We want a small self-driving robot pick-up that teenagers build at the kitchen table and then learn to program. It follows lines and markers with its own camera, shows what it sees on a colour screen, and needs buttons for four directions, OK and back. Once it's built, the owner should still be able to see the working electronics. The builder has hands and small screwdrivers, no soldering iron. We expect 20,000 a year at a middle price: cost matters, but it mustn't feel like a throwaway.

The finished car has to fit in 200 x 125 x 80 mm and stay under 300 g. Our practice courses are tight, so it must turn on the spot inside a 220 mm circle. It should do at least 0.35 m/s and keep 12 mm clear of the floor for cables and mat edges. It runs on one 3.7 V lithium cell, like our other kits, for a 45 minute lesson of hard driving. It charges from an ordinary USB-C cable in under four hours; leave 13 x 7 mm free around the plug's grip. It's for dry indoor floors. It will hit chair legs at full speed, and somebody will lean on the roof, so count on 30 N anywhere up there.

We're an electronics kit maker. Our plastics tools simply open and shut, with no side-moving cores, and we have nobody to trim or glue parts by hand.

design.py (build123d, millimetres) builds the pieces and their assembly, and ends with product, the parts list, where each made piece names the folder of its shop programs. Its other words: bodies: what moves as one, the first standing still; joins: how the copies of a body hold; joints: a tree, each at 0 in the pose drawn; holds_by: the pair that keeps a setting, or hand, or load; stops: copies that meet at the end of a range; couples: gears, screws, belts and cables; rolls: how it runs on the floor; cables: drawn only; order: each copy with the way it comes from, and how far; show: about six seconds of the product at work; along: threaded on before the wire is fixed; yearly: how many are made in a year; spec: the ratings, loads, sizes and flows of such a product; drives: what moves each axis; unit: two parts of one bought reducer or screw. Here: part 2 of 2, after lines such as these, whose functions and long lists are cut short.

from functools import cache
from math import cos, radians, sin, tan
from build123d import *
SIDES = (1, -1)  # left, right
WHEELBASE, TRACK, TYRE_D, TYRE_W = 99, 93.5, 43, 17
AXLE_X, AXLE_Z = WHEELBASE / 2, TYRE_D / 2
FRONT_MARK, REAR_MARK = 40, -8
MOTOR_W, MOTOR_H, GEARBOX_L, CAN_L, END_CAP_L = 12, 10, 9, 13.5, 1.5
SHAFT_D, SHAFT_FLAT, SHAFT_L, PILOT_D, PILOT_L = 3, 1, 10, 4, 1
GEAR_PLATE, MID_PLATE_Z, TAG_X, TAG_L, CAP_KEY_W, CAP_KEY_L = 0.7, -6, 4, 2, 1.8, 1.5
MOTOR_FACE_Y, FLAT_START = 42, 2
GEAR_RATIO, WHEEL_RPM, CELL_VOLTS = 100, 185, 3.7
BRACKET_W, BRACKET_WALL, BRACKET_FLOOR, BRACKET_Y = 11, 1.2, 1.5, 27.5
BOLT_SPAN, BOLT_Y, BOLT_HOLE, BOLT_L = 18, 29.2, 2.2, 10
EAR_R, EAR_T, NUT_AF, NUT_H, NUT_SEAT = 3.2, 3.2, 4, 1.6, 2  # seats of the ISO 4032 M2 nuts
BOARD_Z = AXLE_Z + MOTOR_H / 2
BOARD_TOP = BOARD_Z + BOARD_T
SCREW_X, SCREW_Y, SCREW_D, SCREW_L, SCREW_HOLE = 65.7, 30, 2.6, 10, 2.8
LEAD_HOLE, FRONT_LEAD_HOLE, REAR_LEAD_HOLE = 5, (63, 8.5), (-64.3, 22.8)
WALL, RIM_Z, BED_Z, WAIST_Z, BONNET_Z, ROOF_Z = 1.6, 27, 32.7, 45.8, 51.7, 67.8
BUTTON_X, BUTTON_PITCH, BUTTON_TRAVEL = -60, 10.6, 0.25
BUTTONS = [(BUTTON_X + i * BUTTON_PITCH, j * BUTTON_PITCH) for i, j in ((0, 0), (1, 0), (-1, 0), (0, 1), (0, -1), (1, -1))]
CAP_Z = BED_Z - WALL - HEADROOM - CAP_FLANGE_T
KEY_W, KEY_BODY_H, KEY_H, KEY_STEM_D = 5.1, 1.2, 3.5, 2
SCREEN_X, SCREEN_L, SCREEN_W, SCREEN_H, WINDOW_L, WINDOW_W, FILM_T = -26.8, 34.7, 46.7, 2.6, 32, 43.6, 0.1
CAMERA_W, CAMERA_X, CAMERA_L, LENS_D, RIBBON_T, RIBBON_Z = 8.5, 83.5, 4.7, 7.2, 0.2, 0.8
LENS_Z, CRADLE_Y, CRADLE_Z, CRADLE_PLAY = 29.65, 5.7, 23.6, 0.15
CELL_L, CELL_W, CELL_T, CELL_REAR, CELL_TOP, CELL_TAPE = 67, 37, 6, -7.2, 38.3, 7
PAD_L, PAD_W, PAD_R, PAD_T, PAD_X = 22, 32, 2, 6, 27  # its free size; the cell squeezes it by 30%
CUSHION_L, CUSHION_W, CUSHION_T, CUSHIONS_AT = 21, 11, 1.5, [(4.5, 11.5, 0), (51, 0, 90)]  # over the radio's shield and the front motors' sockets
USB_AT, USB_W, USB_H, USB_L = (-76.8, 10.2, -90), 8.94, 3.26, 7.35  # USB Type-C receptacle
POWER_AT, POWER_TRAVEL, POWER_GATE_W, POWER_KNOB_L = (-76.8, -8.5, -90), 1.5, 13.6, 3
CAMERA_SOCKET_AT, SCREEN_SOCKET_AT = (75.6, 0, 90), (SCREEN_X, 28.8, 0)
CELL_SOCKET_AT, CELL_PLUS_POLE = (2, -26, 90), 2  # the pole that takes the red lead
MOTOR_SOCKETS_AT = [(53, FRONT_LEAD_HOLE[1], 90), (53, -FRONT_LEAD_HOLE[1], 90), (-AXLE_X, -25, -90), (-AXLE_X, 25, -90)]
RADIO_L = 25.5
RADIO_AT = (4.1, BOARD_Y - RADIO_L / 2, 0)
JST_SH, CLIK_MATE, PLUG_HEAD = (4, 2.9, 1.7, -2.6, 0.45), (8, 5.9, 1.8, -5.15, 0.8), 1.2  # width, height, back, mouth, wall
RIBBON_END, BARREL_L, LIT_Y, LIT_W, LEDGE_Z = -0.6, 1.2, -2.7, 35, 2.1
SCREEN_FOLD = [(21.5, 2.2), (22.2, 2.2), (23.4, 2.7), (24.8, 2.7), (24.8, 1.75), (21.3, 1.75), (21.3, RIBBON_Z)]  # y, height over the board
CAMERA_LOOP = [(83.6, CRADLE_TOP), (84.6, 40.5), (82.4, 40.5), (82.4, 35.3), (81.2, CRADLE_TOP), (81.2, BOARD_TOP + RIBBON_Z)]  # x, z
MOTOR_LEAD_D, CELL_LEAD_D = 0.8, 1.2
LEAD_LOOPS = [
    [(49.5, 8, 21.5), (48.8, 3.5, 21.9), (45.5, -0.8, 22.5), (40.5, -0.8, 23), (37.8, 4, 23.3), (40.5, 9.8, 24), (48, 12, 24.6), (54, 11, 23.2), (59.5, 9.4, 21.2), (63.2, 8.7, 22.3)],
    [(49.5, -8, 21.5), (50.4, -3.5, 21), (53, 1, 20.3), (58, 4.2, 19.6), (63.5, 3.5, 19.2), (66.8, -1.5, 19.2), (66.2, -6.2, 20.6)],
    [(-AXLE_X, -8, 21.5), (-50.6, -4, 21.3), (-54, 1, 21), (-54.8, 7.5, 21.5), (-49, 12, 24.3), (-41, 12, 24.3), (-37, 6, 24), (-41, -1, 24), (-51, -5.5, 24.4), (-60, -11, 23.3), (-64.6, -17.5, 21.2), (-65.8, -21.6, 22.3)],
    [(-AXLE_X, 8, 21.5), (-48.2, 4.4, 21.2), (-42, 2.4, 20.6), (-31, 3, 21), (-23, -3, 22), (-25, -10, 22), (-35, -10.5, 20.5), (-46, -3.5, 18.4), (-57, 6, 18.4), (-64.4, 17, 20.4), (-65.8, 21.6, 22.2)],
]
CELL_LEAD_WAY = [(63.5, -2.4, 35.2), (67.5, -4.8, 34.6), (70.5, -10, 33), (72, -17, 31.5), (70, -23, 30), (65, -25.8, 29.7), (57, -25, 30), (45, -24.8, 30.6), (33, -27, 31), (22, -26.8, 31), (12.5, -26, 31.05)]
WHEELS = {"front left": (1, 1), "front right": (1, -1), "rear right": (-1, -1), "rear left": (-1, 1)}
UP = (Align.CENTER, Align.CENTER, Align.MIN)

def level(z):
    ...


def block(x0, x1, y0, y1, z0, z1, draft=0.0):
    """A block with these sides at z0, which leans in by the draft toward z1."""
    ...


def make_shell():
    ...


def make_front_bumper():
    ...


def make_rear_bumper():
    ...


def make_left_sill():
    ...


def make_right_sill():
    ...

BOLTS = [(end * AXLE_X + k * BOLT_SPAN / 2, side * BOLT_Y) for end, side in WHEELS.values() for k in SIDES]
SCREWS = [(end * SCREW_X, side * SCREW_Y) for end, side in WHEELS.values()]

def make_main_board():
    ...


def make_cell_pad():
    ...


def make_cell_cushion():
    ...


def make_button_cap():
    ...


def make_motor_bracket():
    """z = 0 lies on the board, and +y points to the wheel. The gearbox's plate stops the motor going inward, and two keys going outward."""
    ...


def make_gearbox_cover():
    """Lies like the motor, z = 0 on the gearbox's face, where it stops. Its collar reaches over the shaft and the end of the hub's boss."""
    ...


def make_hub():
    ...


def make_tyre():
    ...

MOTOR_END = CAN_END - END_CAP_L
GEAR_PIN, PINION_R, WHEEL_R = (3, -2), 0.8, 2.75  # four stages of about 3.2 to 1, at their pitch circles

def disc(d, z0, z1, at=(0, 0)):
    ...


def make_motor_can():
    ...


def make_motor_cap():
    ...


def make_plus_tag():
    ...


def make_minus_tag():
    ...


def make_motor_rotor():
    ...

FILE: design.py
def make_gearbox_frame():
    x, y = GEAR_PIN
    with BuildPart() as frame:
        for z in (-GEARBOX_L, MID_PLATE_Z - GEAR_PLATE / 2, -GEAR_PLATE):
            with BuildSketch(level(z)):
                RectangleRounded(MOTOR_W, MOTOR_H, 1)
            extrude(amount=GEAR_PLATE)
        add([*(disc(2.2, -GEARBOX_L, 0, (s * 4, s * 3.2)) for s in SIDES), disc(PILOT_D, 0, PILOT_L)])
        add([disc(SHAFT_D + 0.04, -1, PILOT_L), disc(1.06, -7, -5), disc(2.4, -GEARBOX_L, -8), disc(2, -7, -5, (-x, -y)), disc(1, -7, -5, (x, y)),
             *(disc(1.6, -GEAR_PLATE, 0, (s * 4.5, 0)) for s in SIDES)], mode=Mode.SUBTRACT)
    return frame.part


def make_gearbox_gears():
    x, y = GEAR_PIN
    a, b = (-x, -y), (x, y)
    with BuildPart() as gears:
        add([disc(1, GEAR_PLATE - GEARBOX_L, -GEAR_PLATE, pin) for pin in (a, b)])
        add([disc(2 * WHEEL_R, -8.1, -7.1, a), disc(1.9, -7.1, -4.5, a), disc(2 * WHEEL_R, -5.5, -4.5), disc(1.9, -4.5, -3.1),
             disc(2 * WHEEL_R, -4.3, -3.2, b), disc(2 * PINION_R, -3.2, -1, b)])
        add(disc(1.06, -6, -3), mode=Mode.SUBTRACT)
    return gears.part


def make_output_shaft():
    with BuildPart() as shaft:
        add([disc(SHAFT_D, -1, SHAFT_L), disc(2 * WHEEL_R, -2.9, -GEAR_PLATE - 0.05), disc(1, MID_PLATE_Z - GEAR_PLATE / 2, -2)])
        chamfer(shaft.edges().sort_by(Axis.Z)[-1], 0.3)
        add(block(SHAFT_FLAT, SHAFT_D, -SHAFT_D, SHAFT_D, FLAT_START, SHAFT_L), mode=Mode.SUBTRACT)
    return shaft.part


# ---------------------------------------------------------------- bought: screws and nuts

def pan_screw(d, length, head_d, head_h, tip):
    with BuildPart(mode=Mode.PRIVATE) as screw:
        with BuildSketch(Plane.XZ):
            with BuildLine():
                Polyline((0.3 * head_d, head_h), (0, head_h), (0, -length), (tip[0] / 2, -length), (d / 2, tip[1] - length), (d / 2, 0), (head_d / 2, 0), (head_d / 2, 0.45 * head_h))
                RadiusArc((head_d / 2, 0.45 * head_h), (0.3 * head_d, head_h), -0.7 * head_h)
            make_face()
        revolve(axis=Axis.Z)
        for turn in (0, 90):
            with BuildSketch(Plane.XZ.rotated((0, 0, turn))):
                Polygon((-0.1 * d, 0.3 * head_h), (0.1 * d, 0.3 * head_h), (0.55 * d, head_h), (-0.55 * d, head_h), align=None)
            extrude(amount=0.12 * d, both=True, mode=Mode.SUBTRACT)
    return screw.part


def make_bracket_screw():
    return pan_screw(2, BOLT_L, 4, 1.6, (1.5, 0.24))


def make_shell_screw():
    return pan_screw(SCREW_D, SCREW_L, 4.9, 2.16, (0.5, 2.08))


def make_nut():
    with BuildPart() as nut:
        with BuildSketch():
            RegularPolygon(NUT_AF / 2, 6, major_radius=False)
            Circle(1, mode=Mode.SUBTRACT)
        extrude(amount=NUT_H)
    return nut.part


# ---------------------------------------------------------------- bought: parts on the board, z = 0 on its top

def make_key():
    """Tactile switch, 5.1 square."""
    with BuildPart() as key:
        Box(KEY_W, KEY_W, KEY_BODY_H, align=UP)
        chamfer(key.edges().filter_by(Axis.Z), 0.6)
        with GridLocations(KEY_W + 0.4, 3.7, 2, 2):
            Box(1, 0.5, 0.2, align=UP)
        add([disc(3, 0.55 - BUTTON_TRAVEL, 0.9), disc(KEY_STEM_D + 0.08, 0.9, KEY_BODY_H)], mode=Mode.SUBTRACT)
    return key.part


def make_key_stem():
    with BuildPart() as stem:
        add([disc(2.9, 0.55, 0.9), disc(KEY_STEM_D, 0.9, KEY_H)])
    return stem.part


def make_power_switch():
    with BuildPart() as switch:
        add([block(-3.35, 3.35, -1.6, 1, 0, 1.5), *(block(x - 0.2, x + 0.2, 1, 2, 0, 0.2) for x in (-2.25, 0.75, 2.25))])
        add([block(-1.5 - POWER_TRAVEL / 2, 1.5 + POWER_TRAVEL / 2, -1.25, 0.25, 0.2, 1.3), block(-0.8 - POWER_TRAVEL / 2, 0.8 + POWER_TRAVEL / 2, -1.6, 0, 0.2, 1.3)], mode=Mode.SUBTRACT)
    return switch.part


def make_power_knob():
    with BuildPart() as knob:
        add([block(-1.5, 1.5, -1.22, 0.22, 0.23, 1.27), block(-0.65, 0.65, -1.6 - POWER_KNOB_L, 0, 0.23, 1.27)])
    return knob.part


def make_usb_socket():
    """USB Type-C receptacle: mouth 8.34 x 2.56, tongue 6.69 x 0.7."""
    with BuildPart() as socket:
        mouth = Plane.XZ.offset(USB_L / 2)
        for w, h, length, mode in ((USB_W, USB_H, USB_L, Mode.ADD), (8.34, 2.56, 6.2, Mode.SUBTRACT)):
            with BuildSketch(mouth), Locations((0, USB_H / 2)):
                RectangleRounded(w, h, h / 2 - 0.2)
            extrude(amount=-length, mode=mode)
        add([block(-6.69 / 2, 6.69 / 2, 1.5 - USB_L / 2, USB_L / 2 - 0.5, USB_H / 2 - 0.35, USB_H / 2 + 0.35), block(-3.4, 3.4, USB_L / 2 - 1, USB_L / 2 + 0.9, 0, 0.15)])
        for s in SIDES:  # dimples and tabs in the shell's top
            add([disc(0.8, USB_H - 0.15, USB_H, (s * 2, 1)), block(s * 1.6, s * 2.8, USB_L / 2 - 1, USB_L / 2, USB_H - 0.3, USB_H)], mode=Mode.SUBTRACT)
    return socket.part


def ribbon_socket(ways):
    """Connector for a ribbon of 0.5 pitch."""
    half = ribbon_w(ways) / 2
    with BuildPart(mode=Mode.PRIVATE) as socket:
        add([block(-half - 1.6, half + 1.6, -2.6, 0.7, 0, 2), block(-half - 2.5, half + 2.5, -3.7, -2.6, 0, 1.8)])
        add(block(-half, half, -3.7, RIBBON_END, RIBBON_Z - RIBBON_T / 2, RIBBON_Z + RIBBON_T / 2), mode=Mode.SUBTRACT)
        with Locations((0, 1.2, 0)), GridLocations(0.5, 0, ways, 1):
            Box(0.2, 1.1, 0.3, align=UP)
    return socket.part


def ribbon_w(ways):
    return 0.5 * (ways + 1)


def make_camera_socket():
    return ribbon_socket(24)


def make_screen_socket():
    return ribbon_socket(14)


def wire_socket(w, h, back, mouth, wall):
    """Two-pole side-entry header, with a keyway in its roof."""
    with BuildPart(mode=Mode.PRIVATE) as socket:
        add(block(-w / 2, w / 2, mouth, back, 0, h))
        add([block(wall - w / 2, w / 2 - wall, mouth, back - 1.2, wall, h - wall), block(-w / 8, w / 8, mouth, back - 2, h - wall, h)], mode=Mode.SUBTRACT)
    return socket.part


def wire_plug(w, h, back, mouth, wall):
    with BuildPart(mode=Mode.PRIVATE) as plug:
        add([block(wall - w / 2 - 0.01, w / 2 - wall + 0.01, mouth, back - 1.2, wall - 0.01, h - wall + 0.01), block(0.05 - w / 8, w / 8 - 0.05, mouth, back - 2.2, h - wall, h - 0.1),
             block(-w / 2, w / 2, mouth - PLUG_HEAD, mouth, wall - 0.2, h - 0.1)])
    return plug.part


def make_motor_socket():
    return wire_socket(*JST_SH)


def make_motor_plug():
    return wire_plug(*JST_SH)


def make_cell_socket():
    return wire_socket(*CLIK_MATE)


def make_cell_plug():
    return wire_plug(*CLIK_MATE)


def make_radio_module():
    """ESP32-S3-WROOM-1: 18 x 25.5, its antenna toward +y."""
    with BuildPart() as module:
        Box(18, RADIO_L, 0.8, align=UP)
    return module.part


def make_radio_shield():
    with BuildPart() as shield:
        add(block(-7.9, 7.9, 1.05 - RADIO_L / 2, 18.65 - RADIO_L / 2, 0.8, 3.1))
        chamfer(shield.faces().sort_by(Axis.Z)[-1].edges(), 0.3)
    return shield.part


# ---------------------------------------------------------------- bought: screen, camera, cell

def screen_glass():
    return block(0.7 - SCREEN_L / 2, SCREEN_L / 2 - 0.7, 0.8 - SCREEN_W / 2, SCREEN_W / 2 - 2.6, SCREEN_H - 1.4, SCREEN_H)


def make_screen_frame():
    with BuildPart() as frame:
        Box(SCREEN_L, SCREEN_W, SCREEN_H, align=UP)
        add([screen_glass(), block(-13.5, 13.5, SCREEN_W / 2 - 3, SCREEN_W / 2, RIBBON_Z - RIBBON_T / 2, SCREEN_H)], mode=Mode.SUBTRACT)
    return frame.part


def make_screen_glass():
    with BuildPart() as glass:
        add(screen_glass())
        add(block(-SCREEN_L, SCREEN_L, LIT_Y + LIT_W / 2 + 1, SCREEN_W, LEDGE_Z, SCREEN_H), mode=Mode.SUBTRACT)  # ledge of the driver chip
    return glass.part


def make_screen_film():
    """It holds the splinters of a broken glass, and covers all that a finger can reach through the bed's window."""
    x, y = (v / 2 + 0.3 for v in (WINDOW_L, WINDOW_W))
    with BuildPart() as film:
        add(block(-x, x, -y, y, SCREEN_H, SCREEN_H + FILM_T))
    return film.part


def folded(plane, corners, bend, width):
    """A ribbon through these corners of a plane, with bends of this radius."""
    with BuildPart(mode=Mode.PRIVATE) as ribbon:
        with BuildSketch(plane):
            with BuildLine():
                FilletPolyline(*corners, radius=bend)
            trace(line_width=RIBBON_T)
        extrude(amount=width / 2, both=True)
    return ribbon.part


def make_screen_ribbon():
    """It leaves the glass's ledge, and lies in a Z fold before its connector: 8 mm of slack."""
    root, tail = SCREEN_W / 2 - 4, ribbon_w(14) / 2
    half = [(11, root), (11, root + 1.4), (tail, root + 2.6)]
    with BuildPart() as ribbon:
        with BuildSketch(level(LEDGE_Z)):
            Polygon(*half, *[(-x, y) for x, y in reversed(half)], align=None)
        extrude(amount=RIBBON_T)
        add(folded(Plane.YZ, [*SCREEN_FOLD, (SCREEN_SOCKET_AT[1] + RIBBON_END, RIBBON_Z)], 0.45, 2 * tail))
    return ribbon.part


def make_camera():
    """GC2145 module; it looks along +x from its back."""
    with BuildPart() as camera:
        add(block(0, CAMERA_L, -CAMERA_W / 2, CAMERA_W / 2, -CAMERA_W / 2, CAMERA_W / 2))
        with BuildSketch(Plane.YZ.offset(CAMERA_L)):
            Circle(LENS_D / 2)
        extrude(amount=BARREL_L)
        with Locations(Plane.YZ.offset(CAMERA_L + BARREL_L)):
            CounterSinkHole(1.1, 1.7, depth=1, counter_sink_angle=110)
            with PolarLocations(LENS_D / 2, 8):
                Box(0.8, 0.7, 0.8, mode=Mode.SUBTRACT)
    return camera.part


def make_camera_lens():
    with BuildPart() as lens:
        with BuildSketch(Plane.YZ.offset(CAMERA_L + BARREL_L - 1)):
            Circle(1.1)
        extrude(amount=0.55)
    return lens.part


def make_camera_ribbon():
    """It leaves the module's top, stands in a loop in the shell's channel and runs into its connector: 11 mm of slack."""
    loop = [(x - CAMERA_X, z - LENS_Z) for x, z in CAMERA_LOOP]
    (drop, run), end, bend = loop[-1], CAMERA_SOCKET_AT[0] - RIBBON_END - CAMERA_X, 0.9
    with BuildPart() as ribbon:
        add(folded(Plane.XZ, [*loop, (end, run)], bend, 6))
        add(block(end, drop - bend - 0.1, -ribbon_w(24) / 2, ribbon_w(24) / 2, run - RIBBON_T / 2, run + RIBBON_T / 2))
    return ribbon.part


def make_cell():
    """From its rear end along x, z = 0 on its top."""
    with BuildPart() as cell:
        add(block(0, CELL_L - CELL_TAPE, -CELL_W / 2, CELL_W / 2, -CELL_T, 0))
        fillet([e for e in cell.edges() if e.center().X < CELL_L - CELL_TAPE - 1], 1.5)
    return cell.part


def make_cell_head():
    """The protection board under its tape."""
    with BuildPart() as head:
        add(block(CELL_L - CELL_TAPE, CELL_L, 0.5 - CELL_W / 2, CELL_W / 2 - 0.5, 0.4 - CELL_T, -0.4))
        fillet([e for e in head.edges() if e.center().X > CELL_L - CELL_TAPE + 1], 1.3)
    return head.part


# ---------------------------------------------------------------- places

def on_board(x, y, turn=0):
    return Location((x, y, BOARD_TOP), (0, 0, turn))


def on_axle(end, side, y, turned=False):
    """z along the axle, outward; if turned, x points where the hub's mark does."""
    mark = radians((FRONT_MARK if end > 0 else REAR_MARK) * turned)
    return Plane((end * AXLE_X, side * y, AXLE_Z), x_dir=(cos(mark), 0, sin(mark)), z_dir=(0, side, 0)).location


def under_board(x, y, z, x_dir=(1, 0, 0)):
    return Plane((x, y, z), x_dir=x_dir, z_dir=(0, 0, -1)).location


MOTORS = [on_axle(*w, MOTOR_FACE_Y) for w in WHEELS.values()]
SHAFTS = [on_axle(*w, MOTOR_FACE_Y, True) for w in WHEELS.values()]
HUBS = [on_axle(*w, TRACK / 2, True) for w in WHEELS.values()]
BRACKETS = [under_board(end * AXLE_X, side * BRACKET_Y, BOARD_Z, (-side, 0, 0)) for end, side in WHEELS.values()]
NUTS = [under_board(x, y, BOARD_Z - NUT_SEAT, (0, 1, 0)) for x, y in BOLTS]
KEYS = [on_board(*b) for b in BUTTONS]
MOTOR_SOCKETS = [on_board(*at) for at in MOTOR_SOCKETS_AT]
CAMERA, CELL, SCREEN = Location((CAMERA_X, 0, LENS_Z)), Location((CELL_REAR, 0, CELL_TOP)), on_board(SCREEN_X, 0)


def copies(make, places):
    piece = make()
    return [place * piece for place in places]


if __name__ == "__main__":
    assembly = Compound(children=[
        Location((0, 0, BOARD_Z)) * make_main_board(),  # Main board-1
        Location() * make_shell(),  # Shell-1
        Location() * make_front_bumper(),  # Front bumper-1
        Location() * make_rear_bumper(),  # Rear bumper-1
        Location() * make_left_sill(),  # Left sill-1
        Location() * make_right_sill(),  # Right sill-1
        *copies(make_hub, HUBS),  # Hub
        *copies(make_tyre, HUBS),  # Tyre
        *copies(make_motor_bracket, BRACKETS),  # Motor bracket
        *copies(make_gearbox_cover, MOTORS),  # Gearbox cover
        *copies(make_button_cap, [Location((x, y, CAP_Z)) for x, y in BUTTONS]),  # Button cap
        on_board(PAD_X, 0) * make_cell_pad(),  # Cell pad-1
        *copies(make_cell_cushion, [Location((x, y, CELL_TOP - CELL_T - CUSHION_T), (0, 0, turn)) for x, y, turn in CUSHIONS_AT]),  # Cell cushion
        *copies(make_motor_can, MOTORS),  # Motor can
        *copies(make_motor_cap, MOTORS),  # Motor end cap
        *copies(make_plus_tag, MOTORS),  # Motor plus tag
        *copies(make_minus_tag, MOTORS),  # Motor minus tag
        *copies(make_motor_rotor, MOTORS),  # Motor rotor
        *copies(make_gearbox_frame, MOTORS),  # Gearbox frame
        *copies(make_gearbox_gears, MOTORS),  # Gearbox gears
        *copies(make_output_shaft, SHAFTS),  # Output shaft
        *copies(make_bracket_screw, [on_board(*b) for b in BOLTS]),  # Bracket screw
        *copies(make_nut, NUTS),  # Bracket nut
        *copies(make_shell_screw, [under_board(x, y, BOARD_Z) for x, y in SCREWS]),  # Shell screw
        *copies(make_key, KEYS),  # Button switch
        *copies(make_key_stem, KEYS),  # Button stem
        on_board(*POWER_AT) * make_power_switch(),  # Power switch-1
        on_board(*POWER_AT) * Pos(POWER_TRAVEL / 2, 0, 0) * make_power_knob(),  # Power knob-1
        on_board(*USB_AT) * make_usb_socket(),  # USB socket-1
        on_board(*RADIO_AT) * make_radio_module(),  # Radio module-1
        on_board(*RADIO_AT) * make_radio_shield(),  # Radio shield-1
        *copies(make_motor_socket, MOTOR_SOCKETS),  # Motor socket
        *copies(make_motor_plug, MOTOR_SOCKETS),  # Motor plug
        on_board(*CELL_SOCKET_AT) * make_cell_socket(),  # Cell socket-1
        on_board(*CELL_SOCKET_AT) * make_cell_plug(),  # Cell plug-1
        on_board(*CAMERA_SOCKET_AT) * make_camera_socket(),  # Camera socket-1
        on_board(*SCREEN_SOCKET_AT) * make_screen_socket(),  # Screen socket-1
        SCREEN * make_screen_frame(),  # Screen frame-1
        SCREEN * make_screen_glass(),  # Screen glass-1
        SCREEN * make_screen_film(),  # Screen film-1
        SCREEN * make_screen_ribbon(),  # Screen ribbon-1
        CAMERA * make_camera(),  # Camera-1
        CAMERA * make_camera_lens(),  # Camera lens-1
        CAMERA * make_camera_ribbon(),  # Camera ribbon-1
        CELL * make_cell(),  # Cell-1
        CELL * make_cell_head(),  # Cell protection-1
    ])


# ---------------------------------------------------------------- wiring

def lead_pair(starts, way, ends, d, twist):
    """A red and a black lead from two points, side by side along a way, which they twist round so many half turns, to two points."""
    path = Edge.make_spline([Vector(p) for p in way])
    count = round(path.length / 3)
    across, frames = Vector(starts[0][-1]) - Vector(starts[1][-1]), []
    for k in range(count + 1):
        along = path.tangent_at(k / count)
        across = (across - along * across.dot(along)).normalized()
        frames.append((path.position_at(k / count), along, across))
    _, along, across = frames[-1]
    turn = twist * 180 + across.get_signed_angle(Vector(ends[0][0]) - Vector(ends[1][0]), along)
    leads = []
    for s, start, end, colour in zip(SIDES, starts, ends, ("#c8202c plastic", "black plastic")):
        middle = [p + u.rotate(Axis((0, 0, 0), t), turn * k / count) * (s * 0.55 * d) for k, (p, t, u) in enumerate(frames)]
        points = [*map(Vector, start), *middle, *map(Vector, end)]
        ways = [(b - a).normalized() for a, b in zip(points[:1] + points[:-1], points[1:] + points[-1:])]
        leads.append({"d": d, "finish": colour, "through": [["chassis", [round(v, 2) for v in p], [round(v, 3) for v in w]] for p, w in zip(points, ways)]})
    return leads


def plug_ends(place, size, pitch, plus_pole=1):
    """The last two points of the red and of the black lead, into the back of a plug; pole 1 lies toward -x."""
    back, poles = size[3] - PLUG_HEAD, {1: -pitch / 2, 2: pitch / 2}
    return [[(place * Pos(poles[pole], y, size[1] / 2)).position for y in (back - 1, back + 0.3)] for pole in (plus_pole, 3 - plus_pole)]


def motor_leads():
    leads = []
    for motor, socket, (end, side), loop in zip(MOTORS, MOTOR_SOCKETS, WHEELS.values(), LEAD_LOOPS):
        tags = [[(motor * Pos(s * x, 0, MOTOR_END - z)).position for x, z in ((TAG_X, TAG_L - 0.3), (TAG_X - 0.2, TAG_L + 1.2), (TAG_X - 1.6, TAG_L + 4))] for s in SIDES]
        x, y = FRONT_LEAD_HOLE if end > 0 else REAR_LEAD_HOLE
        rise = [(x + end * 1.4, side * y, BOARD_Z - 1.2), (x - end * 0.1, side * y, BOARD_TOP - 0.2), (x - end * 3.2, side * (y + 0.4 * (end < 0)), BOARD_TOP + 1.4)]
        lead_in = [(x + 7, side * (y + 2), BOARD_TOP + 1.5)] if end < 0 else []
        leads += lead_pair(tags, loop + rise + lead_in, plug_ends(socket, JST_SH, 1), MOTOR_LEAD_D, 8)
    return leads


def cell_leads():
    z = CELL_TOP - CELL_T / 2
    starts = [[(CELL_REAR + CELL_L + x, y, z) for x in (-0.3, 1.5)] for y in (-2.7, -1.3)]
    return lead_pair(starts, CELL_LEAD_WAY, plug_ends(on_board(*CELL_SOCKET_AT), CLIK_MATE, 2, CELL_PLUS_POLE), CELL_LEAD_D, 0)


def numbered(name, count):
    return [f"{name}-{k}" for k in range(1, count + 1)]


def pair(name, k):
    """The two copies that belong to motor k."""
    return numbered(name, 2 * k)[-2:]


def made(folder, material, finish):
    return {"folder": folder, "material": material, "finish": finish}


def bought(name, material, finish, grams, **more):
    return {"bought": name, "material": material, "finish": finish, "grams": grams, **more}


GEARMOTOR = f"N20 gear motor {CELL_VOLTS} V 0.7 A {WHEEL_RPM} rpm with {GEAR_RATIO}:1 spur gearbox"
KEY_SWITCH, SLIDE_SWITCH = "tactile switch TS-1187A 5.1 x 5.1 x 3.5, 12 V 50 mA, 1.6 N", f"slide switch MSK-12C02 with {POWER_KNOB_L} mm knob, 12 V 50 mA"

SCREEN_UNIT, CAMERA_UNIT = "TFT screen 1.77 inch 160 x 128, 3.3 V, with ribbon, tape and clear splinter film", "camera module GC2145 2.8 V, with 24-way ribbon"
CELL_UNIT, RADIO_UNIT = "lithium polymer cell 603767, 3.7 V 1500 mAh, with a protection board that has its own thermistor", "radio module ESP32-S3-WROOM-1-N8R2, 3.3 V"
MOTOR_PARTS = ("Motor can", "Motor end cap", "Motor plus tag", "Motor minus tag", "Motor rotor", "Gearbox frame", "Gearbox gears", "Output shaft")
SOLDERED = ["Radio module-1", "Power switch-1", "USB socket-1", "Cell socket-1", "Camera socket-1", "Screen socket-1", *numbered("Motor socket", 4), *numbered("Button switch", 6)]
AXES = [(k, name, [end * AXLE_X, side * MOTOR_FACE_Y, AXLE_Z]) for k, (name, (end, side)) in enumerate(WHEELS.items(), 1)]
BLUE, SMOKE, AMBER = "#0a5ce0 clear plastic", "#2e241e clear plastic", "#b8742a plastic"
ABOVE, BELOW = [0, 0, 1], [0, 0, -1]

product = {
    "name": "Self-driving robot pick-up",
    "yearly": 20000,
    "pieces": {
        "Main board": made("main_board", "FR4", "black"),
        "Shell": made("shell", "PC", BLUE),
        "Front bumper": made("front_bumper", "PC", SMOKE),
        "Rear bumper": made("rear_bumper", "PC", SMOKE),
        "Left sill": made("left_sill", "PC", SMOKE),
        "Right sill": made("right_sill", "PC", SMOKE),
        "Hub": made("hub", "PA6", "white plastic"),
        "Tyre": made("tyre", "rubber NR", "black rubber"),
        "Motor bracket": made("motor_bracket", "PA6", "black plastic"),
        "Gearbox cover": made("gearbox_cover", "PA6", "black plastic"),
        "Button cap": made("button_cap", "ABS", "white plastic"),
        "Cell pad": made("cell_pad", "foam", "black foam"),
        "Cell cushion": made("cell_cushion", "foam", "black foam"),
        "Motor can": bought(GEARMOTOR, "steel", "zinc steel", 4.2),
        "Motor end cap": bought(GEARMOTOR, "PA6", "black plastic", 0.3),
        "Motor plus tag": bought(GEARMOTOR, "brass", "tin", 0.013),
        "Motor minus tag": bought(GEARMOTOR, "brass", "tin", 0.013),
        "Motor rotor": bought(GEARMOTOR, "steel", "copper", 2),
        "Gearbox frame": bought(GEARMOTOR, "brass", "brass", 1.7),
        "Gearbox gears": bought(GEARMOTOR, "steel", "steel", 0.8),
        "Output shaft": bought(GEARMOTOR, "steel", "steel", 0.7),
        "Bracket screw": {"bought": f"ISO7045 M2x{BOLT_L}"},
        "Bracket nut": {"bought": "ISO4032 M2"},
        "Shell screw": {"bought": f"TAPPING {SCREW_D}x{SCREW_L}"},
        "Button switch": bought(KEY_SWITCH, "steel", "steel", 0.1),
        "Button stem": bought(KEY_SWITCH, "PA6", "black plastic", 0.02),
        "Power switch": bought(SLIDE_SWITCH, "steel", "steel", 0.1),
        "Power knob": bought(SLIDE_SWITCH, "PA6", "black plastic", 0.02),
        "USB socket": bought("USB-C receptacle 16-pin, 5 V 3 A", "stainless steel", "stainless steel", 0.8),
        "Radio module": bought(RADIO_UNIT, "FR4", "#18201c plastic", 1.5),
        "Radio shield": bought(RADIO_UNIT, "steel", "steel", 1.5),
        "Motor socket": bought("JST SH 2-pole header, 1 A", "PA6", "#e8e4d4 plastic", 0.1),
        "Motor plug": bought("JST SH 2-pole plug, 1 A", "PA6", "white plastic", 0.05),
        "Cell socket": bought("Molex CLIK-Mate 2.0 2-pole header, 3 A", "PA6", "#e8e4d4 plastic", 0.3),
        "Cell plug": bought("Molex CLIK-Mate 2.0 2-pole plug, 3 A", "PA6", "white plastic", 0.15),
        "Camera socket": bought("ribbon connector 24-way, 0.5 pitch", "PA6", "#e8e4d4 plastic", 0.3),
        "Screen socket": bought("ribbon connector 14-way, 0.5 pitch", "PA6", "#e8e4d4 plastic", 0.2),
        "Screen frame": bought(SCREEN_UNIT, "PC", "white plastic", 3),
        "Screen glass": bought(SCREEN_UNIT, "glass", "#101c3c plastic", 4),
        "Screen film": bought(SCREEN_UNIT, "PC", "#f0f4f8 clear plastic", 0.2),
        "Screen ribbon": bought(SCREEN_UNIT, "polyimide", AMBER, 0.1, flexible=True),
        "Camera": bought(CAMERA_UNIT, "PC", "black plastic", 0.6),
        "Camera lens": bought(CAMERA_UNIT, "glass", "#c8385c plastic", 0.02),
        "Camera ribbon": bought(CAMERA_UNIT, "polyimide", AMBER, 0.05, flexible=True),
        "Cell": bought(CELL_UNIT, "aluminium", "aluminium", 27),
        "Cell protection": bought(CELL_UNIT, "FR4", AMBER, 2),
    },
    "bodies": {
        "chassis": ["Main board-1"],
        **{f"{name} wheel": [f"Output shaft-{k}", f"Hub-{k}", f"Tyre-{k}"] for k, name, _ in AXES},
        **{f"{name} rotor": [f"Motor rotor-{k}"] for k, name, _ in AXES},
        **{f"button {k}": [f"Button stem-{k}", f"Button cap-{k}"] for k in range(1, 7)},
        "power knob": ["Power knob-1"],
    },
    # Each motor is shut in between its bracket and the board.
    # The sills' lips are pinched between the shell's ribs and the board; each bumper grips the board between its lips and jaws, and its plugs stand in the shell.
    "joins": [
        *([nut, f"Motor bracket-{k}", "press"] for k, _, _ in AXES for nut in pair("Bracket nut", k)),
        ["Camera-1", "Front bumper-1", "press"],
        *([f"{end} bumper-1", "Main board-1", "press"] for end in ("Front", "Rear")),
        *([cushion, "Cell-1", "glue"] for cushion in numbered("Cell cushion", 2)),  # self-adhesive
        *([part, "Main board-1", "solder"] for part in SOLDERED),
        *([f"Gearbox cover-{k}", f"Gearbox frame-{k}", "press"] for k, _, _ in AXES),
        *([f"Hub-{k}", f"Output shaft-{k}", "press"] for k, _, _ in AXES),
        *([f"Tyre-{k}", f"Hub-{k}", "snap"] for k, _, _ in AXES),  # stretched over the ridge, and driven by friction
        *([f"Motor plug-{k}", f"Motor socket-{k}", "press"] for k, _, _ in AXES),  # held by its contacts and a friction lock
        *([f"Button cap-{k}", f"Button stem-{k}", "press"] for k in range(1, 7)),
        ["Cell plug-1", "Cell socket-1", "press"],
        ["Screen frame-1", "Main board-1", "glue"],  # by its own tape
        ["Cell pad-1", "Main board-1", "glue"],  # self-adhesive
    ],
    "joints": [
        *({"name": f"{name} wheel", "type": "hinge", "on": "chassis", "moves": f"{name} wheel", "at": at, "axis": [0, 1, 0]} for _, name, at in AXES),
        *({"name": f"{name} rotor", "type": "hinge", "on": "chassis", "moves": f"{name} rotor", "at": at, "axis": [0, 1, 0]} for _, name, at in AXES),
        *({"name": f"button {k}", "type": "slide", "on": "chassis", "moves": f"button {k}", "at": [x, y, BOARD_TOP + KEY_BODY_H], "axis": BELOW, "range": [0, BUTTON_TRAVEL],
           "holds_by": [f"Button switch-{k}", f"Button stem-{k}"]} for k, (x, y) in enumerate(BUTTONS, 1)),  # the dome in the switch returns it
        {"name": "power", "type": "slide", "on": "chassis", "moves": "power knob", "at": [*POWER_AT[:2], BOARD_TOP + 0.75], "axis": [0, 1, 0], "range": [0, POWER_TRAVEL],
         "holds_by": ["Power switch-1", "Power knob-1"]},  # on at 0; the detent is in the switch
    ],
    "stops": [
        *({"joint": f"button {k}", "at": at, "between": [f"Button stem-{k}", f"Button switch-{k}"]} for k in range(1, 7) for at in (0, BUTTON_TRAVEL)),
        *({"joint": "power", "at": at, "between": ["Power knob-1", "Power switch-1"]} for at in (0, POWER_TRAVEL)),
    ],
    "couples": [{"follows": f"{name} rotor", "drive": f"{name} wheel", "ratio": GEAR_RATIO, "between": [f"Motor rotor-{k}", f"Output shaft-{k}"], "unit": True} for k, name, _ in AXES],
    # The peak is the torque at the 0.35 A to which a bridge limits its motor; a tyre slips at 0.011 N m.
    "drives": [{"joint": f"{name} wheel", "by": [f"Motor can-{k}", f"Output shaft-{k}"], "rated": 0.02, "peak": 0.033, "speed": WHEEL_RPM * 6} for k, name, _ in AXES],
    "rolls": {"along": [1, 0, 0], "wheels": [[f"{name} wheel", f"Tyre-{k}"] for k, name, _ in AXES]},
    # Rails and what they feed:
    #   VBUS   5 V, 1.1 A from the USB-C socket: VSYS. A diode array at the socket clamps it and both data lines against static discharges.
    #   VBAT   3.7 V from the cell, by its red (pole 2) and black (pole 1) leads (AWG 22), the CLIK-Mate plug and a 3 A fuse.
    #   VMOT   3.7 V, 0.9 A at the rated torque and 1.4 A at most, in a start, a reversal or a stall: VBAT behind a MOSFET that the power switch turns on.
    #          That switch is the stop: it cuts drives and logic.
    #   VSYS   from VBUS through a Schottky diode while the cable is in, else from VBAT through a MOSFET: the logic's regulator, and the charger,
    #          which VBUS enables. It gives the cell 0.58 A, with the car on or off, and lights a blue lamp until the cell is full.
    #   +3V3   0.5 A from a 1 A regulator on VSYS, behind the switch's second MOSFET: radio module (0.36 A), screen (14-way ribbon), button expander,
    #          headlights, and the camera's rails. With 1.9 A through 0.15 ohm of cell and leads, it holds 3.15 V from a cell at 3.7 V, and 3 V from a nearly empty one at 3.55 V.
    #   +2V8, +1V8   50 mA each from +3V3: the camera (24-way ribbon).
    # Each motor hangs on one bridge of a DRV8847, which chops at 0.35 A (0.7 W in a jammed motor's 5.5 ohms), by a twisted pair (AWG 28) and a JST SH plug.
    # There are no encoders or brakes: a bridge brakes by shorting its motor.
    "cables": motor_leads() + cell_leads(),
    "order": [
        {"put": ["Main board-1"]},
        {"put": ["Radio module-1", "Radio shield-1"], "from": ABOVE, "travel": 10},
        {"put": ["Power switch-1", "Power knob-1"], "from": ABOVE, "travel": 10},
        {"put": ["USB socket-1", "Cell socket-1", "Camera socket-1", "Screen socket-1", *numbered("Motor socket", 4)], "from": ABOVE, "travel": 10},
        *({"put": [f"Button switch-{k}", f"Button stem-{k}"], "from": ABOVE, "travel": 10} for k in range(1, 7)),
        # Each ribbon is plugged in and latched first, with its unit held clear on the slack.
        {"put": ["Screen ribbon-1"], "path": [[0, -4, 0], [0, 0, 15]]},
        {"put": ["Screen frame-1", "Screen glass-1", "Screen film-1"], "from": ABOVE, "travel": 10},
        {"put": ["Cell pad-1"], "from": ABOVE, "travel": 10},
        # A bracket, with its nuts and its motor pressed in, is held up on its pegs while its screws go in.
        *(step for k, _, _ in AXES for step in (
            {"group": f"drive {k}", "steps": [{"put": [f"Motor bracket-{k}"]}, {"put": pair("Bracket nut", k), "from": BELOW, "travel": 15},
                                             {"put": [f"{part}-{k}" for part in MOTOR_PARTS], "from": ABOVE, "travel": 15}]},
            {"put": [f"@drive {k}"], "from": BELOW, "travel": 20},
            {"put": pair("Bracket screw", k), "from": ABOVE, "travel": 20})),
        *({"put": [f"Gearbox cover-{k}"], "from": [0, side, 0], "travel": 25} for k, (_, side) in enumerate(WHEELS.values(), 1)),
        *({"put": [f"Motor plug-{k}"], "path": [[4 * end, 0, 0], [0, 0, 15]]} for k, (end, _) in enumerate(WHEELS.values(), 1)),
        {"put": numbered("Button cap", 6), "from": ABOVE, "travel": 10},
        {"group": "nose", "steps": [{"put": ["Front bumper-1"]}, {"put": ["Camera-1", "Camera lens-1"], "from": ABOVE, "travel": 20}]},
        {"put": ["Camera ribbon-1"], "from": [1, 0, 0], "travel": 10},
        {"put": ["@nose"], "from": [1, 0, 0], "travel": 25},
        {"put": ["Rear bumper-1"], "from": [-1, 0, 0], "travel": 20},
        # The shell lies on its roof: the sills are pressed in, and the cell is laid in its cage and plugged in. The chassis is turned over onto it, and screwed down.
        {"group": "cell", "steps": [{"put": ["Cell-1", "Cell protection-1"]}, {"put": numbered("Cell cushion", 2), "from": BELOW, "travel": 10}]},
        {"group": "body", "steps": [{"put": ["Shell-1"]}, {"put": ["Left sill-1", "Right sill-1"], "from": BELOW, "travel": 15}, {"put": ["@cell"], "from": BELOW, "travel": 20}]},
        {"put": ["Cell plug-1"], "path": [[8, 0, 0], [0, 0, 15]]},
        {"put": ["@body"], "from": ABOVE, "travel": 30},
        {"put": numbered("Shell screw", 4), "from": BELOW, "travel": 20},
        *(step for k, (_, side) in enumerate(WHEELS.values(), 1) for step in (
            {"group": f"wheel {k}", "steps": [{"put": [f"Hub-{k}"]}, {"put": [f"Tyre-{k}"], "from": [0, side, 0], "travel": 20}]},
            {"put": [f"@wheel {k}"], "from": [0, side, 0], "travel": 25})),
    ],
    "show": [
        {"move": {"button 2": BUTTON_TRAVEL}, "seconds": 0.2},
        {"move": {"button 2": 0, "button 1": BUTTON_TRAVEL}, "seconds": 0.3},
        {"move": {"button 1": 0}, "light": True, "seconds": 0.3},
        {"move": {"roll": 180}, "seconds": 1.8},
        {"move": {"roll": -90}, "seconds": 2.2},
        {"move": {"roll": 0}, "seconds": 1.2},
    ],
    "spec": {
        "size": [172.9, TRACK + TYRE_W, ROOF_Z],
        "grams": 260,
        "volts": CELL_VOLTS,
    },
}
